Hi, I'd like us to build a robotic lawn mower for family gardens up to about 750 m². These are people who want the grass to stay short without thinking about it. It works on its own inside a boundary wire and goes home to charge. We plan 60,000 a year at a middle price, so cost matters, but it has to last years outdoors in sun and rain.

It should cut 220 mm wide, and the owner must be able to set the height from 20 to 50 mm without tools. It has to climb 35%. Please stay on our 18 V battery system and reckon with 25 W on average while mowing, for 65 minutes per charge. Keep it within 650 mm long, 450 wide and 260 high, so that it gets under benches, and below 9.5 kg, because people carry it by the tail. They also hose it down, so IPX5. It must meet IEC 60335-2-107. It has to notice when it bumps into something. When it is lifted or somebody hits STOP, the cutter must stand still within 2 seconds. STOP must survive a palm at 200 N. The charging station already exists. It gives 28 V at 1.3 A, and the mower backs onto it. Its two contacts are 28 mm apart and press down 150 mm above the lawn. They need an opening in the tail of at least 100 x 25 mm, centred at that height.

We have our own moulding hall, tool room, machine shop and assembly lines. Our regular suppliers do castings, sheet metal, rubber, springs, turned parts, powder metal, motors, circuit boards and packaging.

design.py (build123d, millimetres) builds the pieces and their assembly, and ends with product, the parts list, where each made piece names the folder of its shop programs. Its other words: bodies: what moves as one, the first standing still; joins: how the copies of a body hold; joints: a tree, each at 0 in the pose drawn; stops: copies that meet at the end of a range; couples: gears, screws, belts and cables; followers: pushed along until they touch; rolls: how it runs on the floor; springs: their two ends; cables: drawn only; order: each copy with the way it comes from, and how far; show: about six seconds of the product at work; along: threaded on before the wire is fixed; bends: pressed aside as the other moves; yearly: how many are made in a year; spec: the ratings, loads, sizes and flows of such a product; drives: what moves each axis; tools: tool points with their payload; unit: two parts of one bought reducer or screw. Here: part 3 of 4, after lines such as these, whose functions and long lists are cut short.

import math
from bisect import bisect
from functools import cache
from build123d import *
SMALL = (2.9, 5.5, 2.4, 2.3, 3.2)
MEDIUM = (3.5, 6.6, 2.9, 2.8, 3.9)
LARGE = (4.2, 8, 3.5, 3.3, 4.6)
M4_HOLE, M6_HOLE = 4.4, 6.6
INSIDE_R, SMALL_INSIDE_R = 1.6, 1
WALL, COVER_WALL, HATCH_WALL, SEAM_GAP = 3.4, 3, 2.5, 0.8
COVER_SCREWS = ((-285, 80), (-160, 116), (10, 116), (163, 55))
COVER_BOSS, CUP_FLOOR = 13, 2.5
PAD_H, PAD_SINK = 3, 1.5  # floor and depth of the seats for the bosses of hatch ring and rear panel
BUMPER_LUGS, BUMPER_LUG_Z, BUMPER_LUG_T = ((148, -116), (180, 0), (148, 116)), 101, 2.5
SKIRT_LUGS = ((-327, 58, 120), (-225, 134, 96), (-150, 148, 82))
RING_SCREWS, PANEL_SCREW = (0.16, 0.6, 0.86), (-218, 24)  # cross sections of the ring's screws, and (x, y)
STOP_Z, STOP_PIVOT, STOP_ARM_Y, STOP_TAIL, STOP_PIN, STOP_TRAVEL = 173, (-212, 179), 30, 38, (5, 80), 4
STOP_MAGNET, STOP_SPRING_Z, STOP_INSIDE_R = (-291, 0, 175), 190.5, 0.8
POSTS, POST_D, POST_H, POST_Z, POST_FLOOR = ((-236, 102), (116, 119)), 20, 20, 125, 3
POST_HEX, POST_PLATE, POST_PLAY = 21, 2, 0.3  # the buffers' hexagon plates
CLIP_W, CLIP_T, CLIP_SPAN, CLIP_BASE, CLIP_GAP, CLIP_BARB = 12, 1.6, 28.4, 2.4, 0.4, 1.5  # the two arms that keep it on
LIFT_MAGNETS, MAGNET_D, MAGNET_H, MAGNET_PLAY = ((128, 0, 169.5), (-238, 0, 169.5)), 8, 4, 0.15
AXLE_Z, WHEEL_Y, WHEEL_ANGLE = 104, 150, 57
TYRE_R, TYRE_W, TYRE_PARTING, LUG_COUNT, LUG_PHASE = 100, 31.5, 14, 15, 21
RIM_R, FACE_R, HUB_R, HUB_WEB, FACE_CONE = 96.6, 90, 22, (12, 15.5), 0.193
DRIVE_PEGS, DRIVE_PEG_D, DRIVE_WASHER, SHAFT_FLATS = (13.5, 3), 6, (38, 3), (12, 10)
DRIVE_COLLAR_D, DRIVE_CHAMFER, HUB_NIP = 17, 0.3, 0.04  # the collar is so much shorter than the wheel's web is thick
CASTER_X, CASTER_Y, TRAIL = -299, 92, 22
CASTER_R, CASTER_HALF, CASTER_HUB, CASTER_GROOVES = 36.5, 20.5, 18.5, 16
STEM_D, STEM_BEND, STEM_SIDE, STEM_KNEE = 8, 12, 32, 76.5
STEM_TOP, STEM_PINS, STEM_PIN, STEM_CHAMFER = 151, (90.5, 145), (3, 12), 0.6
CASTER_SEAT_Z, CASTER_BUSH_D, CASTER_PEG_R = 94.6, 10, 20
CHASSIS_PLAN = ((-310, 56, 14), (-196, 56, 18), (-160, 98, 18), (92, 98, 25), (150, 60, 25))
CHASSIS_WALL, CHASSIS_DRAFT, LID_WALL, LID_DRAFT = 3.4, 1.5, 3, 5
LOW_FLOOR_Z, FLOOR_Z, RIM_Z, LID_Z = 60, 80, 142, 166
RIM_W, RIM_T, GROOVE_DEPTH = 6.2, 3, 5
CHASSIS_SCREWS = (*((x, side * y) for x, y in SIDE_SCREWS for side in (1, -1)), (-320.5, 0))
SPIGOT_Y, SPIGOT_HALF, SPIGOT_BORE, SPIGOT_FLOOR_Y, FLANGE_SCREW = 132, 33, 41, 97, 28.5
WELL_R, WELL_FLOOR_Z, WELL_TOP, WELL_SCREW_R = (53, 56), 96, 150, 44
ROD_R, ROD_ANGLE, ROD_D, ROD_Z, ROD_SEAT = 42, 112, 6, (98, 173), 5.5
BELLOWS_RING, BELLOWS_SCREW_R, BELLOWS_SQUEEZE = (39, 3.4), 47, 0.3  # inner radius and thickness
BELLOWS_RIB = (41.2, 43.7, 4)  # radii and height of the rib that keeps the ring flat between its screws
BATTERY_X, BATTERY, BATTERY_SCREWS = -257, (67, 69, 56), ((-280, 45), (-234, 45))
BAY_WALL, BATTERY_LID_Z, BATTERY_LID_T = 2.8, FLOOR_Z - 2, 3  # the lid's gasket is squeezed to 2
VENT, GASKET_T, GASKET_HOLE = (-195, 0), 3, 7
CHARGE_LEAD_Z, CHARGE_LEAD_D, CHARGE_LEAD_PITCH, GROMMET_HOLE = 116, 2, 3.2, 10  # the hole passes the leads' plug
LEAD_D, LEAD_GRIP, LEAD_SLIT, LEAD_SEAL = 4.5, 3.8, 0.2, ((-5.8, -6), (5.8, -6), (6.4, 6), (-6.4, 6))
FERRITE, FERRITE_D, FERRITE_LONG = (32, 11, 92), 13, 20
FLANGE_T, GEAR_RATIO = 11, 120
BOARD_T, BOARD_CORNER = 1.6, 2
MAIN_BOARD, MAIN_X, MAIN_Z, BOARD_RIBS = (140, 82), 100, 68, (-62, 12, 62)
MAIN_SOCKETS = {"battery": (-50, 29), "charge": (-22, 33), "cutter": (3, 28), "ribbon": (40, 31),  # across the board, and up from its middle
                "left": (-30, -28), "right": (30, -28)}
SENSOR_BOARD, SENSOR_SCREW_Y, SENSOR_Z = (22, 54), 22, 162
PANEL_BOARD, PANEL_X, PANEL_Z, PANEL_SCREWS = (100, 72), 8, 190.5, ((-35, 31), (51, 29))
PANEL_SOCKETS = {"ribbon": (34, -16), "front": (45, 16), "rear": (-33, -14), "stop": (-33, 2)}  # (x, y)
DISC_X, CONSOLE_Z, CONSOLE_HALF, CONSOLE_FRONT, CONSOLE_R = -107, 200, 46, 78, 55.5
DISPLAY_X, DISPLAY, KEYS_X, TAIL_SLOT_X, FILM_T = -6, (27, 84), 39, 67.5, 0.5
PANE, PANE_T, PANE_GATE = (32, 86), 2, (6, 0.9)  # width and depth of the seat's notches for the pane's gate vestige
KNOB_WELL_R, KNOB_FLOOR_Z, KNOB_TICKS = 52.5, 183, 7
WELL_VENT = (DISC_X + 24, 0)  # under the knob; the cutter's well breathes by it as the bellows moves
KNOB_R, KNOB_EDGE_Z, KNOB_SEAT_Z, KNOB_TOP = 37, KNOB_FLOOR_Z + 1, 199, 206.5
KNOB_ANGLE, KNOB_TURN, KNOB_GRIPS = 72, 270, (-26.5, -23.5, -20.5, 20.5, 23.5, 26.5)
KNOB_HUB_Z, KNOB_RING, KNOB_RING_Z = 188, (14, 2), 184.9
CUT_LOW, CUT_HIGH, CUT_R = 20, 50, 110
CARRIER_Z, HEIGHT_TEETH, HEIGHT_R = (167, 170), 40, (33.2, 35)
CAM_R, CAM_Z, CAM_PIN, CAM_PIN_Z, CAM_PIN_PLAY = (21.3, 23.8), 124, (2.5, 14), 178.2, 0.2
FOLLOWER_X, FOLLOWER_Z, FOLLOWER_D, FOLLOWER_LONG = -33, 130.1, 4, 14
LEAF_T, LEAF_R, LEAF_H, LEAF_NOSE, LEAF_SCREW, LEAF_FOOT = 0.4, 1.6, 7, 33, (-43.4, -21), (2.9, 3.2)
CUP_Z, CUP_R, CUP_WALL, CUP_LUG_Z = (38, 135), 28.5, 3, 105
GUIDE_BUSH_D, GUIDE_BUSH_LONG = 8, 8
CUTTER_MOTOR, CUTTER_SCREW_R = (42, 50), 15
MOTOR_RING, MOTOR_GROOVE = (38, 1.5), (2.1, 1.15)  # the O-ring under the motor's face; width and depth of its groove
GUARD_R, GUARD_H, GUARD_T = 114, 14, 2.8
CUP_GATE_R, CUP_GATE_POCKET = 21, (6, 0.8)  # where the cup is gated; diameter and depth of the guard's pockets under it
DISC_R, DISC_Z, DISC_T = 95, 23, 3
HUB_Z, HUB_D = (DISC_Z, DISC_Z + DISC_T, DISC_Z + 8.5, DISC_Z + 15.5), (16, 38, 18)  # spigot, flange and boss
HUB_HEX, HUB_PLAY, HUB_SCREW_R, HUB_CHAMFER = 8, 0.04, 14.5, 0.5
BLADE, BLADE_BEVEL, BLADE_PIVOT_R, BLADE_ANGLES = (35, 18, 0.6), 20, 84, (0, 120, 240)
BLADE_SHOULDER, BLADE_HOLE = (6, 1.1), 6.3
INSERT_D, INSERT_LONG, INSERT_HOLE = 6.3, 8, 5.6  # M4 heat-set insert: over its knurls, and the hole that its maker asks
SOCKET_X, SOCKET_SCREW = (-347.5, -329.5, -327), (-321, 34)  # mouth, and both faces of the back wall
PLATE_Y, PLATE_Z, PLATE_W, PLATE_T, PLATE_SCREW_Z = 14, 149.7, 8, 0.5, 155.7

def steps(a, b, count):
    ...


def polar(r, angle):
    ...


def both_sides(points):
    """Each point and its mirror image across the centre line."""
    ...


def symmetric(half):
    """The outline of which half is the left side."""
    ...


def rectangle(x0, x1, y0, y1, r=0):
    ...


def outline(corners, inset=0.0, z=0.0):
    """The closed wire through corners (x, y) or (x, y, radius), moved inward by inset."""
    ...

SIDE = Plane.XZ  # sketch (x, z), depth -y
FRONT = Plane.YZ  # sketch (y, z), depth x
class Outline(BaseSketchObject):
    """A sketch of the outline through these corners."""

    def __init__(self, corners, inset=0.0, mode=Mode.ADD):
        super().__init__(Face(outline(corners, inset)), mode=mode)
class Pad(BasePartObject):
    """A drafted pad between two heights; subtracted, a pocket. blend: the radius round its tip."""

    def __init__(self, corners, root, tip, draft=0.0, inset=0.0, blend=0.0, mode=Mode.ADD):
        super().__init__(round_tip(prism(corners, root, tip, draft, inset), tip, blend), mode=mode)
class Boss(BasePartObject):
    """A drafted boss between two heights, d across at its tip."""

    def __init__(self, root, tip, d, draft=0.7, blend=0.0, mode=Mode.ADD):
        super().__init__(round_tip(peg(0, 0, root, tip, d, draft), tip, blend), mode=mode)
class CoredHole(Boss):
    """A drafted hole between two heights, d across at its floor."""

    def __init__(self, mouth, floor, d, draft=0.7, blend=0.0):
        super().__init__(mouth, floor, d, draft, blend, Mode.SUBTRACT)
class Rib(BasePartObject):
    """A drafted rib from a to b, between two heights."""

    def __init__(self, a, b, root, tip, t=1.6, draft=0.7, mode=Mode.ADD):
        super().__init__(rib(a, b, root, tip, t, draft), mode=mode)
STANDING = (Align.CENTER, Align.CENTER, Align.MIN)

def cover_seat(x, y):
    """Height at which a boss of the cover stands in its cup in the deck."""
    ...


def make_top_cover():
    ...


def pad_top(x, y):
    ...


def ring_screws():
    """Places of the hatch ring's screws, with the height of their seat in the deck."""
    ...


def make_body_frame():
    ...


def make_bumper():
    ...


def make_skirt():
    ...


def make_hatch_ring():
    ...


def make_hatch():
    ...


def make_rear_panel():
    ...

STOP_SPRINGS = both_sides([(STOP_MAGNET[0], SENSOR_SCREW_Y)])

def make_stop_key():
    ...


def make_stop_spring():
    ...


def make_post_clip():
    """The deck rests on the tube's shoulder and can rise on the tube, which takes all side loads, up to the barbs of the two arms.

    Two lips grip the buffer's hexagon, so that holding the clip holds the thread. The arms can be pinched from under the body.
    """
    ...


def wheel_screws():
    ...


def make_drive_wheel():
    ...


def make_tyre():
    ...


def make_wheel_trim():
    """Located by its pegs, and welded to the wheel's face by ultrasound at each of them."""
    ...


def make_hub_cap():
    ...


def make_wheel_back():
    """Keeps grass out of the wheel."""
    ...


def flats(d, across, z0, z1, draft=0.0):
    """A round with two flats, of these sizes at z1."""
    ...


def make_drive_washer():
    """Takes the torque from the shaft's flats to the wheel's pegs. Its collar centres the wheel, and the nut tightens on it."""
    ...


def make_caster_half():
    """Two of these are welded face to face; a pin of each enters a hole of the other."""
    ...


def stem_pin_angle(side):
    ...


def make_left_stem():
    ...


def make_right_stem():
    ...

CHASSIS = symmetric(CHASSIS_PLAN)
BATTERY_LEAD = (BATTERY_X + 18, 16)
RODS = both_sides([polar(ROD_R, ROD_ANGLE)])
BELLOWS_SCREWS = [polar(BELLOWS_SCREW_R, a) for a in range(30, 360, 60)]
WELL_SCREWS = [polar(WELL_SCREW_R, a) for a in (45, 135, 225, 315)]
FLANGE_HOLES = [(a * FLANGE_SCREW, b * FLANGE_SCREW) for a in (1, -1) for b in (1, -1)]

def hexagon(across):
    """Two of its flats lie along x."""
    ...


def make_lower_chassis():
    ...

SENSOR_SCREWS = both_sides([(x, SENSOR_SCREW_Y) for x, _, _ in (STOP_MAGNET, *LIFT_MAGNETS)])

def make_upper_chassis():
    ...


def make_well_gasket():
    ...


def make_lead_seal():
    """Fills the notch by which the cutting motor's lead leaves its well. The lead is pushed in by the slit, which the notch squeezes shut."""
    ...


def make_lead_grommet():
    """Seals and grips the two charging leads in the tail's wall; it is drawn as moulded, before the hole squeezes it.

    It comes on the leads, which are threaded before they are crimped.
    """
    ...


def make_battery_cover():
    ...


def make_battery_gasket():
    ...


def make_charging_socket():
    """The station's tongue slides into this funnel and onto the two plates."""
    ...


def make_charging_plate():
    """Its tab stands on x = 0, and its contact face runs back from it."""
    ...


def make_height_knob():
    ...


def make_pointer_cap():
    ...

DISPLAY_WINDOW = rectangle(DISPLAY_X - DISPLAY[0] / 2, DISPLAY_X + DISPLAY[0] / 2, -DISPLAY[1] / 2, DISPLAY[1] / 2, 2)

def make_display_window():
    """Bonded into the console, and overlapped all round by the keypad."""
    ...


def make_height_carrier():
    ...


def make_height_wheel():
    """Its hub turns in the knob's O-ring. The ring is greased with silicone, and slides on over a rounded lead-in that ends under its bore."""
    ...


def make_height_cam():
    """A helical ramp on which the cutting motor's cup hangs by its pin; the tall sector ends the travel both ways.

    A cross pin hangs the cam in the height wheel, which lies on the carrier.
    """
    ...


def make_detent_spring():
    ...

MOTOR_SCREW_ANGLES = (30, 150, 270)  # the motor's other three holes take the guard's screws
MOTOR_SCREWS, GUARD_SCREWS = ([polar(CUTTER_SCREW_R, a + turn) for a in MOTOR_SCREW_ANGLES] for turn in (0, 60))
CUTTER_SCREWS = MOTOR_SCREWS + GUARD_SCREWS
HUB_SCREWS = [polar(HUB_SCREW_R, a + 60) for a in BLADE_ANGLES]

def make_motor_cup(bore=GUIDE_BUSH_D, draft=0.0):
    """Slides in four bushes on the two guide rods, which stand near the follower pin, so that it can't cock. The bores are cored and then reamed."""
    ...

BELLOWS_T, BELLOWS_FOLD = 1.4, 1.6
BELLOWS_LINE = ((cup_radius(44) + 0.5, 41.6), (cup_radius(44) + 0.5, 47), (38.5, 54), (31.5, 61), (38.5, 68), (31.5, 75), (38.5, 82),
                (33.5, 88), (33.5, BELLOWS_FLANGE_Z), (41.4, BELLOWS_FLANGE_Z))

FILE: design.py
def make_bellows():
    with BuildPart() as bellows:
        with BuildSketch(SIDE):
            with BuildLine():
                FilletPolyline(*BELLOWS_LINE, radius=BELLOWS_FOLD)
            trace(line_width=BELLOWS_T)
        revolve(axis=Axis.Z)
    return bellows.part


def make_bellows_ring():
    """Passes over the folds and presses the bellows' flange against the well's floor; its screws are driven straight up beside the folds."""
    (inner, thick), outer, rebate = BELLOWS_RING, WELL_R[0] - 0.6, BELLOWS_LINE[-1][0] + 0.6
    low, seat = WELL_FLOOR_Z - thick, WELL_FLOOR_Z - BELLOWS_T + BELLOWS_SQUEEZE
    r0, r1, high = BELLOWS_RIB
    with BuildPart() as ring:
        with BuildSketch(SIDE):
            Outline([(inner, low), (r0, low), (r0 + 0.2, low - high), (r1 - 0.2, low - high), (r1, low), (outer, low),
                     (outer - 0.05, WELL_FLOOR_Z, INSIDE_R), (rebate + 0.1, WELL_FLOOR_Z), (rebate, seat), (inner + 0.1, seat)])
        revolve(axis=Axis.Z)
        with Locations(*BELLOWS_SCREWS):
            CoredHole(WELL_FLOOR_Z + 1, low - 1, SMALL[4], 0)
    return ring.part


def make_disc_guard():
    top, under = CUP_Z[0], CUP_Z[0] - GUARD_T
    collar = [(CUP_R + 0.2, top), (CUP_R + 0.3, top + 3), (CUP_R + 2.2, top + 3), (CUP_R + 2.4, top)]
    skirt = [(GUARD_R - 1, top, 6), (GUARD_R, top - GUARD_H), (GUARD_R - 3, top - GUARD_H), (GUARD_R - 3.8, under, 3)]
    with BuildPart() as guard:
        with BuildSketch(SIDE):
            Outline([(10.5, top), *collar, *skirt, (10.5, under)])
        revolve(axis=Axis.Z)
        with PolarLocations(0, 12):
            Rib((CUP_R + 1.5, 0), (GUARD_R - 9, 0), top - 1, top + 2.8, 1.8)
        with Locations(*GUARD_SCREWS):
            Hole(M4_HOLE / 2)
        with BuildSketch(Plane.XY.offset(top)):  # room for the heads of the motor's screws
            with PolarLocations(CUTTER_SCREW_R - 4, len(MOTOR_SCREW_ANGLES), MOTOR_SCREW_ANGLES[0]):
                SlotCenterToCenter(8, 8.4)
        extrude(amount=-GUARD_T, mode=Mode.SUBTRACT)
        with PolarLocations(CUP_GATE_R, len(GUARD_SCREWS), 180):  # whichever way the guard goes on, one takes the cup's gate vestige
            CoredHole(top + 1, top - CUP_GATE_POCKET[1], CUP_GATE_POCKET[0], 30)
    return guard.part


def make_disc_hub():
    with BuildPart() as hub:
        for d, z0, z1 in zip(HUB_D, HUB_Z, HUB_Z[1:]):
            with Locations((0, 0, z0)):
                Cylinder(d / 2, z1 - z0, align=STANDING)
        chamfer([hub.faces().sort_by(Axis.Z)[k].edge() for k in (0, -1)], HUB_CHAMFER)
        with BuildSketch(Plane.XY.offset(HUB_Z[0])):
            RegularPolygon((HUB_HEX + HUB_PLAY) / 2, 6, major_radius=False)
        extrude(amount=HUB_Z[3] - HUB_Z[0], mode=Mode.SUBTRACT)
        with Locations(*HUB_SCREWS):
            Hole(2)  # M4
    return hub.part


def make_cutting_disc():
    z, top, seat, bore = DISC_Z, DISC_Z + DISC_T, CUT_LOW + BLADE_SHOULDER[1], HUB_D[0] / 2 + 0.1
    with BuildPart() as disc:
        with BuildSketch(SIDE):
            Outline([(bore, z), (DISC_R, z), (DISC_R - 0.2, z + 7), (DISC_R - 2.4, z + 7), (DISC_R - 2.6, top), (bore, top)])
        revolve(axis=Axis.Z)
        with PolarLocations(0, 6, 30):
            Rib((22, 0), (DISC_R - 1.5, 0), top - 1, top + 3, 1.8)
        with PolarLocations(BLADE_PIVOT_R, len(BLADE_ANGLES)):  # bosses for the blades' M4 inserts
            Boss(z, seat, 2 * INSERT_D)
            Boss(z, seat + INSERT_LONG + 3.5, 2 * INSERT_D)
            CoredHole(seat - 1, seat + INSERT_LONG + 1.5, INSERT_HOLE, 0)
        with Locations(*HUB_SCREWS):
            Hole(M4_HOLE / 2)
    return disc.part


def make_blade():
    """Its pivot is the origin; both long edges cut, since the disc runs both ways."""
    length, width, t = BLADE
    with BuildPart() as blade:
        with BuildSketch(FRONT.offset(CUT_R - BLADE_PIVOT_R)):
            Trapezoid(width, t, BLADE_BEVEL, align=(Align.CENTER, Align.MIN))
        extrude(amount=-length)
        Hole(BLADE_HOLE / 2)
    return blade.part


# ======== Boards, bare ========
PANEL_HOLES = both_sides([(x - PANEL_X, y) for x, y in PANEL_SCREWS])
SENSOR_HOLES = both_sides([(0, SENSOR_SCREW_Y)])


def bare_board(size, holes=()):
    with BuildPart() as board:
        with BuildSketch():
            RectangleRounded(*size, BOARD_CORNER)
            for hole in holes:
                with Locations(hole):
                    Circle(SMALL[4] / 2, mode=Mode.SUBTRACT)
        extrude(amount=BOARD_T)
    return board.part


def make_main_board():
    return bare_board(MAIN_BOARD)


def make_display_board():
    return bare_board(PANEL_BOARD, PANEL_HOLES)


def make_sensor_board():
    return bare_board(SENSOR_BOARD, SENSOR_HOLES)


def make_stop_board():
    return bare_board(SENSOR_BOARD, SENSOR_HOLES)


# ======== Bought fasteners and fittings, drawn simply ========
def revolved(*corners):
    """A bought part that is one profile (r, z) turned about z."""
    with BuildPart() as part:
        with BuildSketch(SIDE):
            Outline(corners)
        revolve(axis=Axis.Z)
    return part.part


def socket_screw(profile, across, depth):
    """A screw with a hexagon socket in its head."""
    with BuildPart() as screw:
        with BuildSketch(SIDE):
            Outline(profile)
        revolve(axis=Axis.Z)
        with BuildSketch(Plane.XY.offset(profile[-1][1])):
            RegularPolygon(across / 2, 6, major_radius=False)
        extrude(amount=-depth, mode=Mode.SUBTRACT)
    return screw.part


@cache
def make_tapping_screw(kind, length):
    d, head, high = kind[:3]
    shank = [(0, -length), (0.1 * d, -length), (d / 2, 0.8 * d - length), (d / 2, 0)]
    return socket_screw([*shank, (head / 2, 0), (head / 2, 0.58 * high), (0.33 * head, high), (0, high)], 0.7 * d, 0.55 * high)


@cache
def make_button_screw(d, length):
    """ISO 7380, M4 or M6."""
    head, high, across = {4: (7.6, 2.2, 2.5), 6: (10.5, 3.3, 4)}[d]
    shank = [(0, -length), (0.39 * d, -length), (d / 2, 0.12 * d - length), (d / 2, 0)]
    dome = [(head / 2, 0), (head / 2, 0.15 * high), (0.45 * head, 0.4 * high), (0.21 * head, high), (0, high)]
    return socket_screw(shank + dome, across, 0.6 * high)


def make_blade_screw():
    d, high = BLADE_SHOULDER
    with BuildPart() as screw:
        with BuildSketch(SIDE):
            Outline([(0, -high - 7), (1.6, -high - 7), (2, -high - 6.6), (2, -high), (d / 2, -high), (d / 2, 0), (5.5, 0), (5.5, 2, 1.2), (0, 2)])
        revolve(axis=Axis.Z)
        with Locations((0, 0, 2)):
            Box(12, 1.2, 2, mode=Mode.SUBTRACT)
    return screw.part


def make_washer(bore, outside, thick):
    with BuildPart() as washer:
        Cylinder(outside / 2, thick, align=STANDING)
        Hole(bore / 2)
    return washer.part


def make_lock_washer():
    """DIN 127 B, M4."""
    with BuildPart() as washer:
        Cylinder(3.8, 0.9, align=STANDING)
        Hole(2.3)
        Box(5, 0.3, 3, align=(Align.MIN, Align.CENTER, Align.CENTER), mode=Mode.SUBTRACT)
    return washer.part


def make_dowel(d, length):
    with BuildPart() as dowel:
        Cylinder(d / 2, length, align=STANDING)
        chamfer(dowel.edges().filter_by(GeomType.CIRCLE), 0.1 * d)
    return dowel.part


def make_wheel_nut():
    """ISO 7040 M10."""
    with BuildPart() as nut:
        with BuildSketch():
            RegularPolygon(8, 6, major_radius=False)
        extrude(amount=8.4)
        Cylinder(7.5, 11.4, align=STANDING)
        chamfer(nut.faces().sort_by(Axis.Z)[-1].edges(), 1.1)
        Hole(5)
    return nut.part


def make_insert():
    """Two knurled bands, the groove between them, and a pilot. The knurls' teeth, which melt into the boss, are left off."""
    band, groove = INSERT_HOLE / 2 + 0.04, INSERT_HOLE / 2 - 0.25
    bands = [(band, 0), (band, -2.4), (groove, -2.4), (groove, -3.8), (band, -3.8), (band, -6.2), (groove, -6.6), (groove, -INSERT_LONG)]
    return revolved((2, 0), *bands, (2, -INSERT_LONG))


def make_magnet():
    with BuildPart() as magnet:
        Cylinder(MAGNET_D / 2, MAGNET_H, align=STANDING)
        chamfer(magnet.edges().filter_by(GeomType.CIRCLE), 0.2)
    return magnet.part


def make_spring_pin(d, length):
    """ISO 8752, as it sits in its hole."""
    bore, end, lead = 0.3 * d, 0.4 * d, 0.2 * d
    with BuildPart() as pin:
        add(revolved((bore, -length), (end, -length), (d / 2, lead - length), (d / 2, -lead), (end, 0), (bore, 0)))
        Box(0.12 * d, d, 3 * length, align=(Align.CENTER, Align.MAX, Align.CENTER), mode=Mode.SUBTRACT)
    return pin.part


def make_flanged_bush(bore, outside, flange, length):
    """Its length includes the flange, which is 1 thick."""
    r, end = outside / 2, 1 - length
    return revolved((bore / 2, end), (r - 0.5, end), (r, end + 0.8), (r, 0), (flange / 2, 0), (flange / 2, 1), (bore / 2, 1))


def make_axle_cap(axle, d, high):
    """A dome over a toothed spring washer."""
    r, t = d / 2, 0.35
    dome = [(r - t, 0), (r, 0), (r, 0.35 * high), (0.63 * r, high, 0.75 * r),
            (0, high), (0, high - t), (0.6 * r, high - t, 0.7 * r), (r - t, 0.33 * high)]
    return revolved(*dome, (r - t, 0.25), (axle / 2, 0.07 * d + 0.25), (axle / 2, 0.07 * d))


def make_cable_tie(bundle):
    r = bundle / 2
    with BuildPart() as tie:
        Cylinder(r + 1.2, 3.6)
        Hole(r)
        with BuildSketch():
            Outline(rectangle(r + 0.3, r + 4.6, -3.2, 3.2, 1))
        extrude(amount=2.6, both=True)
    return tie.part


def make_sealing_cord():
    path = outline(CHASSIS, -2.1, RIM_Z - GROOVE_DEPTH + 2)
    with BuildPart() as cord:
        with BuildSketch(Plane(path @ 0, z_dir=path % 0)):
            Circle(2)
        sweep(path=path)
    return cord.part


def make_vent():
    with BuildPart() as vent:
        Cylinder(6.5, 0.3, align=STANDING)
    return vent.part


def make_post_plate():
    with BuildPart() as plate:
        Pad(hexagon(POST_HEX), 0, POST_PLATE)
        Boss(0, 7, 9.4, 0)
        CoredHole(-1, 6, 6, 0)
    return plate.part


def make_post_rubber():
    r, h, t = POST_D / 2, POST_H, POST_PLATE
    return revolved((0, 7), (4.7, 7), (4.7, t), (r, t), (r, h - t), (4.7, h - t), (4.7, h - 7), (0, h - 7))


def make_ring_terminal():
    with BuildPart() as terminal:
        with BuildSketch():
            Circle(2.8)
            Rectangle(7, 3, align=(Align.MIN, Align.CENTER))
        extrude(amount=0.5)
        Hole(SMALL[4] / 2)
        with Locations(FRONT.shift_origin((0, 0, 1.7))):
            Boss(6.5, 12, 3.4, 0)
            CoredHole(13, 7.5, 2.2, 0)
    return terminal.part


# ======== Wheel gearmotor; z = 0 is the face that bears on the chassis, and the shaft points to +z ========
GEARBOX_Z, WHEEL_MOTOR_Z, SHAFT_Z, FLANGE_RING_R = -47, -102, (27, 33, 47.6), 22.5


def make_wheel_gearbox():
    outside = [(4, GEARBOX_Z), (16, GEARBOX_Z), (16, -5), (19.7, -5), (20.3, -4), (20.3, 1), (22, 1), (22, 23, 1), (13, 23)]
    inside = [(13, 15), (14, 15), (14, 8), (13.5, 8), (13.5, -45), (4, -45)]
    with BuildPart() as gearbox:
        with BuildSketch():
            RectangleRounded(2 * SPIGOT_HALF, 2 * SPIGOT_HALF, 4.5)
            Circle(18, mode=Mode.SUBTRACT)
        extrude(amount=FLANGE_T)
        with BuildSketch(SIDE):
            Outline(outside + inside)
        revolve(axis=Axis.Z)
        with BuildSketch():  # groove for the O-ring
            Circle(FLANGE_RING_R + 1.5)
            Circle(FLANGE_RING_R - 1.2, mode=Mode.SUBTRACT)
        extrude(amount=1.55, mode=Mode.SUBTRACT)
        with Locations(*FLANGE_HOLES):
            Hole(LARGE[4] / 2)
    return gearbox.part


def make_wheel_motor():
    inside = [(2.05, GEARBOX_Z), (2.05, -53), (9, -53), (9, -94), (2.05, -94), (2.05, -100), (0, -100)]
    return revolved((0, WHEEL_MOTOR_Z), (18, WHEEL_MOTOR_Z, 1.5), (18, GEARBOX_Z), *inside)


def make_wheel_rotor():
    return revolved((0, -99.8), (2, -99.8), (2, -93.9), (8.5, -93.9), (8.5, -53.1), (2, -53.1), (2, -46.5), (3.5, -46.5), (3.5, -40), (0, -40))


def make_wheel_shaft():
    """The three planet stages as one drum, and the output shaft with its flats and M10 end."""
    shoulder, flat, end = SHAFT_Z
    drum = [(0, -39.5), (4, -39.5), (4, -44.8), (13.2, -44.8), (13.2, 7), (9, 7), (9, 7.95)]
    with BuildPart() as shaft:
        with BuildSketch(SIDE):
            Outline([*drum, (7.45, 7.95), (7.45, shoulder), (5, shoulder), (5, end - 0.8), (4.2, end), (0, end)])
        revolve(axis=Axis.Z)
        add(flats(*SHAFT_FLATS, shoulder - 1, flat))
    return shaft.part


def make_wheel_bearing():
    """6902: 15 x 28 x 7."""
    return revolved((7.5, 0), (9.6, 0), (9.6, 0.5), (12.2, 0.5), (12.2, 0), (14, 0), (14, 7), (12.2, 7), (12.2, 6.5), (9.6, 6.5), (9.6, 7), (7.5, 7))


def make_shaft_seal():
    """15 x 26 x 7."""
    return revolved((13, 0), (13, 7), (9, 7), (8.9, 5), (7.45, 2), (9.1, 0.4), (10, 1.4), (9.6, 5), (11.5, 5), (11.5, 0))


def make_o_ring(bore, cord):
    with BuildPart() as ring:
        Torus((bore + cord) / 2, cord / 2)
    return ring.part


def make_ferrite():
    with BuildPart() as ferrite:
        Cylinder(FERRITE_D / 2, FERRITE_LONG)
        Hole(LEAD_D / 2 + 0.2)
    return ferrite.part


# ======== Cutting motor, battery and controls ========
MOTOR_Z = CUP_Z[0] + CUP_WALL


def make_cutting_motor():
    d, length = CUTTER_MOTOR
    outside = [(5.05, -1.6), (10.4, -1.6), (10.4, 0), (d / 2, 0), (d / 2, length, 2), (0, length)]
    inside = [(0, length - 1.5), (5.05, length - 1.5), (5.05, length - 9), (11.5, length - 9), (11.5, 8), (5.05, 8)]
    with BuildPart() as motor:
        with BuildSketch(SIDE):
            Outline(outside + inside)
        revolve(axis=Axis.Z)
        Pad(rectangle(d / 2 - 2, CUP_R + 1.3, -3, 3, 1), length - 12, length - 4)  # outlet of the lead
        with Locations(*CUTTER_SCREWS):
            CoredHole(-1, 7.5, 4, 0)
    return motor.part


def make_cutting_rotor():
    length, shoulder, end = CUTTER_MOTOR[1], HUB_Z[3] - MOTOR_Z, HUB_Z[0] + 1 - MOTOR_Z
    with BuildPart() as rotor:
        with BuildSketch(SIDE):
            Outline([(0, shoulder), (5, shoulder), (5, 8.1), (11, 8.1), (11, length - 9.1), (5, length - 9.1), (5, length - 2), (0, length - 2)])
        revolve(axis=Axis.Z)
        with BuildSketch(Plane.XY.offset(end)):
            RegularPolygon(HUB_HEX / 2, 6, major_radius=False)
        extrude(amount=shoulder - end)
        CoredHole(end - 1, end + 10, 4, 0)
    return rotor.part


CELLS = ((-21, 14), (0, 14), (21, 14), (-10.5, 32), (10.5, 32))  # across the pack, and up from its foot
CELL, BATTERY_Z, GUARD_BOARD, GUARD_BOARD_Z = (18.4, 65), FLOOR_Z + 2.5, (56, 52), 44
BATTERY_PLUG_H = 10


def make_battery_case():
    long, wide, high = BATTERY
    with BuildPart() as case:
        with BuildSketch():
            RectangleRounded(long, wide, 6)
        extrude(amount=high)
        with BuildSketch(FRONT.offset(-CELL[1] / 2)):
            with Locations(*CELLS):
                Circle(CELL[0] / 2)
        extrude(amount=CELL[1], mode=Mode.SUBTRACT)
        with BuildSketch(FRONT):  # windows for welding the straps to the cells
            with Locations(*CELLS):
                Circle(2.5)
        extrude(amount=long, both=True, mode=Mode.SUBTRACT)
        with Locations((0, 0, GUARD_BOARD_Z)):
            Box(*GUARD_BOARD, high, align=STANDING, mode=Mode.SUBTRACT)
    return case.part


def make_cell():
    """18650."""
    r, length = CELL[0] / 2, CELL[1]
    return revolved((0, 0), (r, 0, 0.5), (r, length - 1.2, 0.5), (3.3, length - 1.2), (3.3, length), (0, length))


def make_battery_guard():
    with BuildPart() as board:
        Box(*GUARD_BOARD, BOARD_T, align=STANDING)
        with GridLocations(16, 0, 3, 1):
            Box(6, 8, 4, align=STANDING)
        with Locations((BATTERY_LEAD[0] - BATTERY_X, BATTERY_LEAD[1])):  # its socket, with the lead's plug in it
            Box(9, 16, BATTERY_PLUG_H, align=STANDING)
    return board.part


def make_keypad():
    with BuildPart() as keypad:
        with BuildSketch():
            Outline(symmetric([(DISC_X + 38, CONSOLE_HALF - 2), (CONSOLE_FRONT - 2, CONSOLE_HALF - 2, 26)]))
            Outline(DISPLAY_WINDOW, mode=Mode.SUBTRACT)
            with Locations((DISC_X, 0)):
                Circle(CONSOLE_R, mode=Mode.SUBTRACT)
        extrude(amount=FILM_T)
        with BuildSketch():  # four corner keys round the ring of arrows
            with Locations((KEYS_X, 0)):
                with GridLocations(25, 57, 2, 2):
                    RectangleRounded(17, 27, 3)
                Circle(25, mode=Mode.SUBTRACT)
                Circle(21)
        extrude(amount=FILM_T + 0.6)
        with Locations((KEYS_X, 0, FILM_T)):
            Boss(0, 1.4, 14, 45)
            with PolarLocations(15, 4):
                Boss(0, 1.4, 8, 45)
    return keypad.part


def make_display():
    with BuildPart() as display:
        for size, height in (((30, 56), 4.8), ((23.4, 47.4), 7)):
            with BuildSketch():
                RectangleRounded(*size, 1)
            extrude(amount=height)
    return display.part


# ======== Places ========
def facing(point, z_dir, x_dir=None):
    return Plane(point, x_dir=x_dir, z_dir=z_dir).location


UP = Rot(180, 0, 0)  # a screw that is driven from below
SIDES = (1, -1)  # left, right
MOTORS = [facing((0, side * SPIGOT_Y, AXLE_Z), (0, side, 0), (-side, 0, 0)) for side in SIDES]
WHEELS = [place * Pos(0, 0, WHEEL_Y - SPIGOT_Y) * Rot(0, 0, WHEEL_ANGLE) for place in MOTORS]
STEMS = [Pos(CASTER_X, side * CASTER_Y) for side in SIDES]
POST_PLACES = [Pos(x, y, POST_Z) for x, y in both_sides(POSTS)]
CUTTER = Pos(DISC_X, 0)

KNOB = CUTTER * Rot(0, 0, KNOB_ANGLE)
BLADES = [CUTTER * Rot(0, 0, a) * Pos(BLADE_PIVOT_R, 0, CUT_LOW) for a in BLADE_ANGLES]
STOP_SENSOR, *SENSORS = (Pos(x, y, SENSOR_Z) * (UP if x > 0 else Rot(0, 180, 0)) for x, y, _ in (STOP_MAGNET, *LIFT_MAGNETS))
PLATES = [Pos(SOCKET_X[2], side * PLATE_Y, PLATE_Z) for side in SIDES]
TERMINALS = [facing((SOCKET_X[2] + PLATE_T, side * PLATE_Y, PLATE_SCREW_Z), (1, 0, 0), (0, 0, -1)) for side in SIDES]
MAIN_MIDDLE = MAIN_Z + MAIN_BOARD[1] / 2
CUP_TIE = (2 * BELLOWS_LINE[0][0] + 1.3, 44.2)  # bundle and height
BOARD_SCREWS = [*((x, y, PANEL_Z) for x, y in both_sides(PANEL_SCREWS)), *((x, y, SENSOR_Z) for x, y in SENSOR_SCREWS)]
STEM_PIN_PLACES = [place * Rot(0, 0, stem_pin_angle(side)) * facing((STEM_PIN[1] / 2, 0, z), (1, 0, 0), (0, 0, 1))
                   for place, side in zip(STEMS, SIDES) for z in STEM_PINS]
AXLES = [[place * facing((-TRAIL, end * side * (CASTER_HUB + 0.3), CASTER_R), (0, end * side, 0)) for place, side in zip(STEMS, SIDES)]
         for end in (1, -1)]  # outer and inner ends
TAIL_X = CHASSIS_PLAN[0][0] + (RIM_Z - CHARGE_LEAD_Z) * math.tan(math.radians(CHASSIS_DRAFT))
FOLLOWER = CUTTER * facing((FOLLOWER_X + FOLLOWER_LONG, 0, FOLLOWER_Z), (1, 0, 0), (0, -1, 0))  # its slot is up, off the cam

if __name__ == "__main__":
    small_short, small_long = make_tapping_screw(SMALL, 8), make_tapping_screw(SMALL, 9.5)
    medium_short, medium_long = make_tapping_screw(MEDIUM, 9.5), make_tapping_screw(MEDIUM, 13)
    large_short, large_long = make_tapping_screw(LARGE, 16), make_tapping_screw(LARGE, 25)
    wheel, tyre, trim, hub_cap = make_drive_wheel(), make_tyre(), make_wheel_trim(), make_hub_cap()
    wheel_back, drive_washer, wheel_nut = make_wheel_back(), make_drive_washer(), make_wheel_nut()
    gearbox, wheel_motor, wheel_rotor, wheel_shaft = make_wheel_gearbox(), make_wheel_motor(), make_wheel_rotor(), make_wheel_shaft()
    wheel_bearing, shaft_seal, flange_ring, ferrite = make_wheel_bearing(), make_shaft_seal(), make_o_ring(2 * FLANGE_RING_R - 2, 2), make_ferrite()
    caster_half, spring_pin, axle_cap = make_caster_half(), make_spring_pin(*STEM_PIN), make_axle_cap(STEM_D, 16, 6.3)
    bush, guide_bush = make_flanged_bush(STEM_D, CASTER_BUSH_D, 15, 10), make_flanged_bush(ROD_D, GUIDE_BUSH_D, 12, GUIDE_BUSH_LONG)
    post_plate, post_rubber, post_clip = make_post_plate(), make_post_rubber(), make_post_clip()
    blade, blade_screw, insert, rod = make_blade(), make_blade_screw(), make_insert(), make_dowel(ROD_D, ROD_Z[1] - ROD_Z[0])
    plate, terminal, sensor_board, cell = make_charging_plate(), make_ring_terminal(), make_sensor_board(), make_cell()
    stop_spring, pin_cap, magnet = make_stop_spring(), make_axle_cap(STOP_PIN[0], 11.5, 4.6), make_magnet()
    post_washer, lock_washer = make_washer(6.4, 12, 1.6), make_lock_washer()
    wheel_washer, stem_washer, disc_washer = make_washer(10.5, 30, 2.5), make_washer(8.4, 16, 1.6), make_washer(4.3, 9, 0.8)
    assembly = Compound(children=[
        Location() * make_lower_chassis(),  # Lower chassis-1
        Location() * make_sealing_cord(),  # Sealing cord-1
        Pos(DISC_X, 0, WELL_TOP + 2 - GASKET_T) * make_well_gasket(),  # Well gasket-1
        facing((DISC_X + WELL_R[0] - 0.3, 0, WELL_TOP - 6), (1, 0, 0), (0, 1, 0)) * make_lead_seal(),  # Lead seal-1
        facing((TAIL_X, 0, CHARGE_LEAD_Z), (-1, 0, 0), (0, 0, 1)) * make_lead_grommet(),  # Lead grommet-1
        Location() * make_upper_chassis(),  # Upper chassis-1
        *[Pos(x, y, RIM_Z + RIM_T) * large_short for x, y in CHASSIS_SCREWS],  # Chassis screw
        Pos(*VENT, LID_Z) * make_vent(),  # Vent-1
        Pos(*WELL_VENT, KNOB_FLOOR_Z) * make_vent(),  # Vent-2
        Pos(0, 0, CONSOLE_Z) * make_keypad(),  # Keypad-1
        Pos(0, 0, CONSOLE_Z - PANE_T) * make_display_window(),  # Display window-1
        Pos(DISPLAY_X, 0, PANEL_Z) * make_display(),  # Display-1
        Pos(PANEL_X, 0, PANEL_Z) * UP * make_display_board(),  # Display board-1
        *[place * sensor_board for place in SENSORS],  # Sensor board
        STOP_SENSOR * make_stop_board(),  # Stop board-1
        *[Pos(x, y, z - BOARD_T) * UP * small_short for x, y, z in BOARD_SCREWS],  # Board screw
        facing((MAIN_X + BOARD_T / 2, 0, MAIN_MIDDLE), (-1, 0, 0), (0, -1, 0)) * make_main_board(),  # Main board-1
        Pos(BATTERY_X, 0, BATTERY_Z) * make_battery_case(),  # Battery case-1
        *[facing((BATTERY_X - CELL[1] / 2, y, BATTERY_Z + z), (1, 0, 0)) * cell for y, z in CELLS],  # Battery cell
        Pos(BATTERY_X, 0, BATTERY_Z + GUARD_BOARD_Z) * make_battery_guard(),  # Battery protection board-1
        Pos(0, 0, BATTERY_LID_Z) * make_battery_gasket(),  # Battery gasket-1
        Location() * make_battery_cover(),  # Battery cover-1
        *[Pos(x, y, BATTERY_LID_Z - BATTERY_LID_T) * UP * medium_long for x, y in both_sides(BATTERY_SCREWS)],  # Battery screw
        Location() * make_charging_socket(),  # Charging socket-1
        *[Pos(x, y, RIM_Z + RIM_T) * medium_long for x, y in both_sides([SOCKET_SCREW])],  # Socket screw
        *[place * plate for place in PLATES],  # Charging plate
        *[place * terminal for place in TERMINALS],  # Ring terminal
        *[place * Pos(0, 0, 0.5) * small_short for place in TERMINALS],  # Plate screw
        *[place * gearbox for place in MOTORS],  # Wheel gearbox
        *[place * wheel_motor for place in MOTORS],  # Wheel motor
        *[place * wheel_rotor for place in MOTORS],  # Wheel motor rotor
        *[place * Rot(0, 0, WHEEL_ANGLE) * wheel_shaft for place in MOTORS],  # Wheel shaft
        *[place * Pos(0, 0, 8) * wheel_bearing for place in MOTORS],  # Wheel bearing
        *[place * Pos(0, 0, 16) * shaft_seal for place in MOTORS],  # Shaft seal
        *[place * Pos(0, 0, 0.8) * flange_ring for place in MOTORS],  # Flange O-ring
        *[place * Pos(x, y, FLANGE_T) * large_long for place in MOTORS for x, y in FLANGE_HOLES],  # Flange screw
        *[facing(p, (1, 0, 0)) * ferrite for p in both_sides([FERRITE])],  # Ferrite sleeve
        *[place * Pos(0, 0, HUB_WEB[0] - DRIVE_WASHER[1]) * drive_washer for place in WHEELS],  # Drive washer
        *[place * wheel for place in WHEELS],  # Drive wheel
        *[place * Rot(0, 0, LUG_PHASE) * tyre for place in WHEELS],  # Tyre
        *[place * trim for place in WHEELS],  # Wheel trim
        *[place * wheel_back for place in WHEELS],  # Wheel back
        *[place * Pos(x, y) * UP * medium_long for place in WHEELS for x, y in wheel_screws()],  # Wheel screw
        *[place * Pos(0, 0, HUB_WEB[1] - HUB_NIP) * wheel_washer for place in WHEELS],  # Wheel washer
        *[place * Pos(0, 0, HUB_WEB[1] - HUB_NIP + 2.5) * wheel_nut for place in WHEELS],  # Wheel nut
        *[place * hub_cap for place in WHEELS],  # Hub cap
        *[place * seat * bush for place in STEMS for seat in (Pos(0, 0, CASTER_SEAT_Z) * UP, Pos(0, 0, RIM_Z))],  # Caster bush
        STEMS[0] * make_left_stem(),  # Left caster stem-1
        STEMS[1] * make_right_stem(),  # Right caster stem-1
        *[place * Pos(0, 0, STEM_PINS[0] + STEM_PIN[0] / 2) * stem_washer for place in STEMS],  # Stem washer
        *[place * spring_pin for place in STEM_PIN_PLACES],  # Stem pin
        *[place * facing((-TRAIL, 0, CASTER_R), (0, way, 0), (1, 0, 0)) * caster_half for place in STEMS for way in SIDES],  # Caster half
        *[place * stem_washer for place in AXLES[0]],  # Axle washer
        *[place * axle_cap for place in AXLES[1]],  # Axle cap
        *[place * post_plate for place in POST_PLACES],  # Post foot
        *[place * post_rubber for place in POST_PLACES],  # Post rubber
        *[place * Pos(0, 0, POST_H) * UP * post_plate for place in POST_PLACES],  # Post head
        *[place * Pos(0, 0, POST_H) * post_clip for place in POST_PLACES],  # Post clip
        *[place * Pos(0, 0, -POST_FLOOR - 1.6) * post_washer for place in POST_PLACES],  # Post washer
        *[place * Pos(0, 0, -POST_FLOOR - 1.6) * UP * make_button_screw(6, 10) for place in POST_PLACES],  # Post screw
        *[place * Pos(0, 0, POST_H + CLIP_T) * post_washer for place in POST_PLACES],  # Clip washer
        *[place * Pos(0, 0, POST_H + CLIP_T + 1.6) * make_button_screw(6, 8) for place in POST_PLACES],  # Clip screw
        Location() * make_stop_key(),  # Stop key-1
        facing((STOP_PIVOT[0], -STOP_PIN[1] / 2, STOP_PIVOT[1]), (0, 1, 0)) * make_dowel(*STOP_PIN),  # Stop pin-1
        *[facing((STOP_PIVOT[0], side * (STOP_PIN[1] / 2 - 3.3), STOP_PIVOT[1]), (0, side, 0)) * pin_cap for side in SIDES],  # Pin cap
        *[Pos(x, y, LID_Z) * stop_spring for x, y in STOP_SPRINGS],  # Stop spring
        *[Pos(p) * magnet for p in (STOP_MAGNET, *LIFT_MAGNETS)],  # Magnet
        *[CUTTER * Pos(x, y, ROD_Z[0]) * rod for x, y in RODS],  # Guide rod
        CUTTER * make_height_carrier(),  # Height carrier-1
        *[CUTTER * Pos(x, y, CARRIER_Z[1]) * medium_long for x, y in WELL_SCREWS],  # Carrier screw
        CUTTER * make_detent_spring(),  # Detent spring-1
        CUTTER * Pos(*LEAF_SCREW, CARRIER_Z[1] + LEAF_T) * make_tapping_screw(SMALL, 6.5),  # Detent screw-1
        KNOB * make_height_cam(),  # Height cam-1
        KNOB * make_height_wheel(),  # Height wheel-1
        KNOB * facing((CAM_PIN[1] / 2, 0, CAM_PIN_Z), (1, 0, 0), (0, 0, 1)) * make_spring_pin(*CAM_PIN),  # Cam pin-1
        CUTTER * Pos(0, 0, KNOB_RING_Z + KNOB_RING[1] / 2) * make_o_ring(*KNOB_RING),  # Knob O-ring-1
        KNOB * make_height_knob(),  # Height knob-1
        CUTTER * Pos(0, 0, KNOB_SEAT_Z) * large_short,  # Knob screw-1
        KNOB * make_pointer_cap(),  # Pointer cap-1
        CUTTER * make_motor_cup(),  # Motor cup-1
        *[CUTTER * Pos(x, y) * seat * guide_bush for x, y in RODS for seat in (Pos(0, 0, CUP_LUG_Z) * UP, Pos(0, 0, CUP_Z[1]))],  # Guide bush
        FOLLOWER * make_spring_pin(FOLLOWER_D, FOLLOWER_LONG),  # Follower pin-1
        CUTTER * make_bellows(),  # Bellows-1
        CUTTER * Pos(0, 0, CUP_TIE[1]) * make_cable_tie(CUP_TIE[0]),  # Cup tie-1
        CUTTER * make_bellows_ring(),  # Bellows ring-1
        *[CUTTER * Pos(x, y, WELL_FLOOR_Z - BELLOWS_RING[1]) * UP * small_long for x, y in BELLOWS_SCREWS],  # Bellows screw
        CUTTER * Pos(0, 0, MOTOR_Z - MOTOR_GROOVE[1] / 2) * make_o_ring(*MOTOR_RING),  # Motor O-ring-1
        CUTTER * Pos(0, 0, MOTOR_Z) * make_cutting_motor(),  # Cutting motor-1
        CUTTER * Pos(0, 0, MOTOR_Z) * make_cutting_rotor(),  # Cutting motor rotor-1
        CUTTER * make_disc_guard(),  # Disc guard-1
        *[CUTTER * Pos(x, y, CUP_Z[0]) * UP * make_button_screw(4, 8) for x, y in MOTOR_SCREWS],  # Motor screw
        *[CUTTER * Pos(x, y, CUP_Z[0] - GUARD_T) * UP * make_button_screw(4, 12) for x, y in GUARD_SCREWS],  # Guard screw
        CUTTER * make_disc_hub(),  # Disc hub-1
        CUTTER * Pos(0, 0, DISC_Z - 1.6) * make_washer(4.3, 12, 1.6),  # Hub washer-1
        CUTTER * Pos(0, 0, DISC_Z - 2.5) * lock_washer,  # Hub lock washer-1
        CUTTER * Pos(0, 0, DISC_Z - 2.5) * UP * make_button_screw(4, 12),  # Hub screw-1
        CUTTER * make_cutting_disc(),  # Cutting disc-1
        *[CUTTER * Pos(x, y, DISC_Z - 0.8) * disc_washer for x, y in HUB_SCREWS],  # Disc washer
        *[CUTTER * Pos(x, y, DISC_Z - 1.7) * lock_washer for x, y in HUB_SCREWS],  # Disc lock washer
        *[CUTTER * Pos(x, y, DISC_Z - 1.7) * UP * make_button_screw(4, 10) for x, y in HUB_SCREWS],  # Disc screw
        *[place * Pos(0, 0, BLADE_SHOULDER[1]) * UP * insert for place in BLADES],  # Blade insert
        *[place * blade for place in BLADES],  # Blade
        *[place * UP * blade_screw for place in BLADES],  # Blade screw
        Location() * make_body_frame(),  # Body frame-1
        Location() * make_top_cover(),  # Top cover-1
        *[Pos(x, y, cover_seat(x, y) - CUP_FLOOR) * UP * medium_short for x, y in both_sides(COVER_SCREWS)],  # Cover screw
        Location() * make_hatch_ring(),  # Hatch ring-1
        Location() * make_rear_panel(),  # Rear panel-1
        *[Pos(x, y, z - PAD_H) * UP * small_long for x, y, z in both_sides([*ring_screws(), pad_top(*PANEL_SCREW)])],  # Ring screw
        Location() * make_hatch(),  # Hatch-1
        Location() * make_skirt(),  # Skirt-1
        *[Pos(x, y, z - WALL) * UP * large_short for x, y, z in both_sides(SKIRT_LUGS)],  # Skirt screw
        Location() * make_bumper(),  # Bumper-1
        *[Pos(x, y, BUMPER_LUG_Z - BUMPER_LUG_T) * UP * large_short for x, y in BUMPER_LUGS],  # Bumper screw
    ])


# ======== Product ========
def copies(name, *numbers):
    return [f"{name}-{n}" for n in numbers]


def every(name, count):
    return copies(name, *range(1, count + 1))


def share(name, count, n):
    """The copies on side n, where each side has so many."""
    return every(name, 2 * count)[(n - 1) * count:n * count]


def made(name, material, finish, **more):
    return {name: {"folder": name.lower().replace(" ", "_"), "material": material, "finish": finish, **more}}


def bought(name, material, finish, grams, **more):
    return {"bought": name, "material": material, "finish": finish, "grams": grams, **more}


def standard(size, *names, **more):
    return {name: {"bought": size, **more} for name in names}


def thread(d, pitch, start, end, male=False):
    return {"male": male, "d": d, "pitch": pitch, "from": list(start), "to": list(end)}


def put(names, way=None, travel=None, **more):
    return {"put": [names] if isinstance(names, str) else names, **({"from": list(way), "travel": travel} if way else {}), **more}


def group(name, *order):
    return {"group": name, "steps": list(order)}


def hinge(name, on, moves, place, axis, **more):
    return {"name": name, "type": "hinge", "on": on, "moves": moves, "at": list(place), "axis": list(axis), **more}


def slide(name, on, moves, place, travel, **more):
    return {"name": name, "type": "slide", "on": on, "moves": moves, "at": list(place), "axis": [0, 0, 1], "range": [0, travel], **more}


def stop(joint, end, *between):
    return {"joint": joint, "at": end, "between": list(between)}


def cable(d, finish, *points):
    """Through points (x, y, z) on the chassis; a fourth item names another body, or the direction there. Both end legs are straight."""
    p = [Vector(q[:3]) for q in points]
    legs = [(b - a).normalized() for a, b in zip(p, p[1:])]
    ways = [legs[0], legs[0], *(a + b for a, b in zip(legs[1:], legs[2:-1])), legs[-1], legs[-1]]
    through = []
    for (x, y, z, *more), way in zip(points, ways):
        body = next((m for m in more if isinstance(m, str)), "chassis")
        way = next((m for m in more if isinstance(m, tuple)), way.normalized())
        through.append([body, [x, y, z], [round(v, 3) for v in way]])
    return {"d": d, "finish": finish, "through": through}


def strands(count, d, finish, *points):
    """The cores of a flat cable, side by side."""
    shifts = steps((1 - count) / 2, (count - 1) / 2, count - 1)
    return [cable(d, finish, *((x, y + shift * (d + 0.1), *rest) for x, y, *rest in points)) for shift in shifts]


def panel_socket(name):
    """The last leg of a lead, up into its socket under the display board."""
    return [(*PANEL_SOCKETS[name], z) for z in (PANEL_Z - 16, PANEL_Z - BOARD_T)]


def socket(name, shift=0):
    """The last leg of a lead, into its socket on the main board."""
    across, up = MAIN_SOCKETS[name]
    return [(x, shift - across, MAIN_MIDDLE + up) for x in (MAIN_X - 16, MAIN_X - BOARD_T / 2)]


ABOVE, BELOW, AHEAD, BEHIND = (0, 0, 1), (0, 0, -1), (1, 0, 0), (-1, 0, 0)
SIDE_NAMES = (("left", 1, 1), ("right", -1, 2))  # name, sign of y, number of the copy
BLACK, GLOSS_BLACK, WHEEL_BLACK, CHASSIS_GREY = "#161616 plastic", "#0b0b0c plastic", "#1c1c1c plastic", "#2a2a2a plastic"
TURQUOISE, ORANGE, NATURAL = "#10bccb plastic", "#f0620f plastic", "#ecebe4 plastic"
GEARMOTOR = "brushless wheel motor 18 V 15 W with Hall sensors and planetary gearbox 32 mm, 120:1, 2 N m, sealed flange"
CUTTING_MOTOR = "brushless motor 42 x 50, 18 V 30 W, 2500 rpm, Hall sensors, two sealed ball bearings, six M4 holes"
BATTERY_PACK = "lithium-ion battery pack 18 V 2.1 Ah, five 18650 cells, with protection circuit, thermistor and four-pole socket"
POST = "rubber buffer mount 20 x 20 M6, two tapped hexagon plates of 21 across flats, chloroprene"
AXLE_CAP = "push-on axle cap {} mm, domed, stainless"
STAINLESS = {"material": "stainless steel 304", "finish": "stainless steel"}
SPRING_PIN = "slotted spring pin ISO 8752 {} x {}, heavy duty, stainless"


def charging_lead(finish, side):
    x, z = SOCKET_X[2] + 2.2, CHARGE_LEAD_Z + side * CHARGE_LEAD_PITCH / 2
    return cable(CHARGE_LEAD_D, finish, (x, side * PLATE_Y, PLATE_SCREW_Z - 8), (x, side * PLATE_Y, 138), (-324, side * 8, 124),
                 (-315, 0, z, AHEAD), (-304.5, 0, z, AHEAD), (-298.6, 7, z), (-299, 33, z),
                 (-288, 46, z + 2), (-240, 46, z + 8), (-198, 46, z + 10),
                 (-150, 76, z + 12), (-40, 78, z + 13), (40, 42, z + 15), *socket("charge", shift=-2 * side))


def wheel_motor_lead(name, side):
    _, y, z = FERRITE
    return cable(LEAD_D, "black rubber", (0, side * (SPIGOT_Y + WHEEL_MOTOR_Z), z), (0, side * 27, z),
                 (17, side * y, z, AHEAD), (45, side * y, z, AHEAD), *socket(name))


def side_bodies(name, side, n):
    wheel = ("Drive wheel", "Tyre", "Wheel trim", "Wheel back", "Hub cap", "Wheel shaft", "Drive washer", "Wheel washer", "Wheel nut")
    return {f"{name} wheel": [*(f"{piece}-{n}" for piece in wheel), *share("Wheel screw", 3, n)],
            f"{name} rotor": [f"Wheel motor rotor-{n}"],
            f"{name} caster": [f"{name.title()} caster stem-1", f"Stem washer-{n}", f"Axle washer-{n}", f"Axle cap-{n}", *share("Stem pin", 2, n)],
            f"{name} caster wheel": share("Caster half", 2, n)}


def side_joins(name, side, n):
    wheel, stem = f"Drive wheel-{n}", f"{name.title()} caster stem-1"
    return [[f"Tyre-{n}", wheel, "overmould"], [f"Wheel trim-{n}", wheel, "weld"], [f"Hub cap-{n}", wheel, "snap"],
            [*share("Caster half", 2, n), "weld"], [f"Axle washer-{n}", stem, "weld"],
            *([copy, stem, "press"] for copy in (f"Axle cap-{n}", *share("Stem pin", 2, n)))]


def side_joints(name, side, n):
    return [hinge(f"{name} wheel", "chassis", f"{name} wheel", (0, side * WHEEL_Y, AXLE_Z), (0, 1, 0)),
            hinge(f"{name} rotor", "chassis", f"{name} rotor", (0, side * 60, AXLE_Z), (0, 1, 0)),
            hinge(f"{name} swivel", "chassis", f"{name} caster", (CASTER_X, side * CASTER_Y, 120), ABOVE),
            hinge(f"{name} caster wheel", f"{name} caster", f"{name} caster wheel", (CASTER_X - TRAIL, side * CASTER_Y, CASTER_R), (0, 1, 0))]


def side_rollers(name, side, n):
    return [[f"{name} wheel", f"Tyre-{n}"], [f"{name} caster wheel", *share("Caster half", 2, n)]]


def gearmotor_steps(name, side, n):
    out, inward = (0, side, 0), (0, -side, 0)
    unit = [f"{piece}-{n}" for piece in ("Wheel gearbox", "Wheel motor", "Wheel motor rotor", "Wheel shaft", "Wheel bearing", "Shaft seal")]
    return [group(f"{name} gearmotor", put(unit), put(f"Flange O-ring-{n}", inward, 110)),
            put(f"@{name} gearmotor", out, 120), put(share("Flange screw", 4, n), out, 40)]


def wheel_steps(name, side, n):
    out, inward = (0, side, 0), (0, -side, 0)
    return [group(f"{name} wheel", put(f"Drive wheel-{n}"), put(f"Tyre-{n}", in_place="poured"), put(f"Wheel trim-{n}", out, 20),
                  put(f"Wheel back-{n}", inward, 20), put(share("Wheel screw", 3, n), inward, 25)),
            put(f"Drive washer-{n}", out, 25), put(f"@{name} wheel", out, 40),
            put(f"Wheel washer-{n}", out, 20), put(f"Wheel nut-{n}", out, 20), put(f"Hub cap-{n}", out, 20)]


def caster_steps(name, side, n):
    inward, along_pin = (0, -side, 0), (*polar(1, stem_pin_angle(side)), 0)
    halves, (lower_pin, upper_pin) = share("Caster half", 2, n), share("Stem pin", 2, n)
    return [group(f"{name} caster wheel", put(halves[0]), put(halves[1], (0, -1, 0), 20)),
            group(f"{name} caster", put(f"{name.title()} caster stem-1"), put(f"Axle washer-{n}", inward, 50),
                  put(f"@{name} caster wheel", inward, 50), put(f"Axle cap-{n}", inward, 15),
                  put(lower_pin, along_pin, 20), put(f"Stem washer-{n}", ABOVE, 70)),
            put(f"@{name} caster", BELOW, 75), put(upper_pin, along_pin, 15)]


def left_and_right(listing):
    return [item for side in SIDE_NAMES for item in listing(*side)]


product = {
    "name": "Robotic lawn mower",
    "yearly": 60000,
    "pieces": {
        # Body
        **made("Top cover", "ASA", "#8f9091 plastic"),
        **made("Body frame", "ASA", "#4d4d4d plastic"),
        **made("Skirt", "ASA", BLACK),
        **made("Bumper", "ASA", "#3a3a3a plastic"),
        **made("Hatch ring", "ASA", TURQUOISE),
        **made("Hatch", "ASA", GLOSS_BLACK),
        **made("Rear panel", "ASA", GLOSS_BLACK),
        **made("Stop key", "ASA", ORANGE),
        **made("Stop spring", "stainless steel 304", "stainless steel"),
        **made("Post clip", "acetal (POM)", BLACK, flexible=True),
        "Pin cap": bought(AXLE_CAP.format(STOP_PIN[0]), "stainless spring steel", "stainless steel", 0.6),
        "Post foot": bought(POST, "zinc steel", "zinc steel", 7.2, threads=[thread(6, 1, (0, 0, 0), (0, 0, 6))]),
        "Post rubber": bought(POST, "rubber CR", "black rubber", 5.6),
        "Post head": bought(POST, "zinc steel", "zinc steel", 7.2, threads=[thread(6, 1, (0, 0, 0), (0, 0, 6))]),
        # Chassis and its seals
        **made("Lower chassis", "PA6-GF30", CHASSIS_GREY),
        **made("Upper chassis", "PA6-GF30", CHASSIS_GREY),
        **made("Battery cover", "PA6-GF30", CHASSIS_GREY),
        **made("Well gasket", "foam", "black rubber"),
        **made("Battery gasket", "foam", "black rubber"),

        **made("Lead seal", "rubber EPDM", "black rubber"),
        **made("Lead grommet", "rubber EPDM", "black rubber"),
        "Sealing cord": bought("sealing cord 4 mm, closed-cell EPDM foam", "foam", "black rubber", 8),
        "Vent": bought("self-adhesive membrane vent 13 mm for a 6 mm hole, IP67", "PET", "white plastic", 0.05),
        # Drive wheels
        **made("Drive wheel", "PP-GF30", WHEEL_BLACK),
        **made("Tyre", "TPE", "#3c3c3c rubber"),
        **made("Wheel trim", "PP", TURQUOISE),
        **made("Hub cap", "PP", WHEEL_BLACK),
        **made("Wheel back", "PP-GF30", WHEEL_BLACK),
        **made("Drive washer", "sintered stainless steel", "stainless steel"),
        "Wheel washer": bought("large washer ISO 7093 M10, 10.5 x 30 x 2.5, stainless", "stainless steel", "stainless steel", 12.2),
        "Wheel gearbox": bought(GEARMOTOR, "steel", "black plastic", 170),
        "Wheel motor": bought(GEARMOTOR, "steel", "zinc steel", 175),
        "Wheel motor rotor": bought(GEARMOTOR, "steel", "steel", 60),
        "Wheel shaft": bought(GEARMOTOR, "steel", "steel", 150, threads=[thread(10, 1.5, (0, 0, SHAFT_Z[1]), (0, 0, SHAFT_Z[2]), male=True)]),
        "Wheel bearing": bought(GEARMOTOR, "steel", "steel", 17),
        "Shaft seal": bought(GEARMOTOR, "rubber", "black rubber", 5),
        # Casters
        **made("Caster half", "PA6", WHEEL_BLACK),
        **made("Left caster stem", "stainless steel 304", "stainless steel"),
        **made("Right caster stem", "stainless steel 304", "stainless steel"),
        "Caster bush": bought("flanged plain bush 8 x 10 x 10, flange 15, plastic", "filled pa6 with solid lubricant", "dark grey plastic", 0.55),
        "Stem pin": bought(SPRING_PIN.format(*STEM_PIN), "stainless spring steel", "stainless steel", 0.4),
        "Axle cap": bought(AXLE_CAP.format(STEM_D), "stainless spring steel", "blackened steel", 1.5),
        # Cutting height
        **made("Height knob", "ABS", BLACK),
        **made("Pointer cap", "ABS", ORANGE),
        **made("Height carrier", "acetal (POM)", NATURAL),
        **made("Height wheel", "acetal (POM)", BLACK),
        **made("Height cam", "acetal (POM)", NATURAL),
        **made("Detent spring", "stainless spring steel 301", "stainless steel", flexible=True),
        "Follower pin": bought(SPRING_PIN.format(FOLLOWER_D, FOLLOWER_LONG), "stainless spring steel", "stainless steel", 0.85),
        "Cam pin": bought(SPRING_PIN.format(*CAM_PIN), "stainless spring steel", "stainless steel", 0.33),
        "Guide bush": bought("flanged plain bush 6 x 8 x 8, flange 12, plastic", "filled pa6 with solid lubricant", "dark grey plastic", 0.33),
        # Cutter
        **made("Motor cup", "PA6-GF30", CHASSIS_GREY),
        **made("Bellows", "rubber EPDM", "black rubber"),
        **made("Bellows ring", "PA6-GF30", CHASSIS_GREY),
        **made("Disc guard", "PP-GF30", BLACK),
        **made("Disc hub", "aluminium 6061-T6", "aluminium", threads=[thread(4, 0.7, (x, y, HUB_Z[1]), (x, y, HUB_Z[2])) for x, y in HUB_SCREWS]),
        **made("Cutting disc", "PA6-GF30", "#55585a plastic"),
        **made("Blade", "stainless steel 420", "stainless steel"),
        "Cutting motor": bought(CUTTING_MOTOR, "steel", "zinc steel", 260,
                                threads=[thread(4, 0.7, (x, y, 0), (x, y, 7.5)) for x, y in CUTTER_SCREWS]),
        "Cutting motor rotor": bought(CUTTING_MOTOR, "steel", "steel", 105,
                                      threads=[thread(4, 0.7, (0, 0, HUB_Z[0] + 1 - MOTOR_Z), (0, 0, HUB_Z[0] + 11 - MOTOR_Z))]),
        "Blade screw": bought("mower blade screw M4 x 7, shoulder 6 x 1.1, locking patch, stainless", "stainless steel", "stainless steel", 2.2,
                              threads=[thread(4, 0.7, (0, 0, -BLADE_SHOULDER[1]), (0, 0, -BLADE_SHOULDER[1] - 7), male=True)]),
        "Blade insert": bought("heat-set threaded insert M4 x 8, knurled 6.3, for a hole of 5.6, brass", "brass", "brass", 1,
                               threads=[thread(4, 0.7, (0, 0, 0), (0, 0, -INSERT_LONG))]),
        "Hub washer": bought("heavy washer DIN 7349 M4, 4.3 x 12 x 1.6, stainless", "stainless steel", "stainless steel", 1.2),
        # Glued, since the disc turns both ways; a new one each time the hub comes off
        "Hub screw": bought("button head screw ISO 7380 M4 x 12, adhesive coating on the thread (DIN 267-27), stainless",
                            "stainless steel", "stainless steel", 1.6, threads=[thread(4, 0.7, (0, 0, 0), (0, 0, -12), male=True)]),
        **dict.fromkeys(("Hub lock washer", "Disc lock washer"),
                        bought("spring lock washer M4, DIN 127 B, 4.1 x 7.6 x 0.9, stainless", "stainless steel", "stainless steel", 0.19)),
        "Cup tie": bought("cable tie 3.6 x 300, nylon, 180 N", "pa66", "black plastic", 1, flexible=True),
        # Electrics
        **made("Main board", "FR4", "green"),
        **made("Display board", "FR4", "green"),
        **made("Sensor board", "FR4", "green"),
        **made("Stop board", "FR4", "green"),
        **made("Charging socket", "ASA", BLACK),
        **made("Charging plate", "phosphor bronze", "nickel"),
        **made("Display window", "PC", "clear"),
        "Battery case": bought(BATTERY_PACK, "ABS", "#23407a plastic", 30),
        "Battery cell": bought(BATTERY_PACK, "steel", "#3f9a5a plastic", 43),
        "Battery protection board": bought(BATTERY_PACK, "FR4", "green", 10),
        "Keypad": bought("membrane keypad, nine embossed keys and a green lamp, self-adhesive, with tail", "PET", "#77797b plastic", 9),
        "Display": bought("graphic LCD module 2.1 inch, 128 x 64, 3.3 V, with backlight", "glass", "#232a78 plastic", 16),
        "Ferrite sleeve": bought("split ferrite sleeve 13 x 4.9 x 20, clip-on", "ferrite", "dark grey", 10),
        "Ring terminal": bought("ring terminal 1 mm2, M3, crimped", "copper", "tin", 0.5),
        # Standard parts, stainless wherever rain reaches them; every M4 and M6 screw among them has a locking patch (DIN 267-28)
        **standard("TAPPING 2.9x6.5", "Detent screw"),
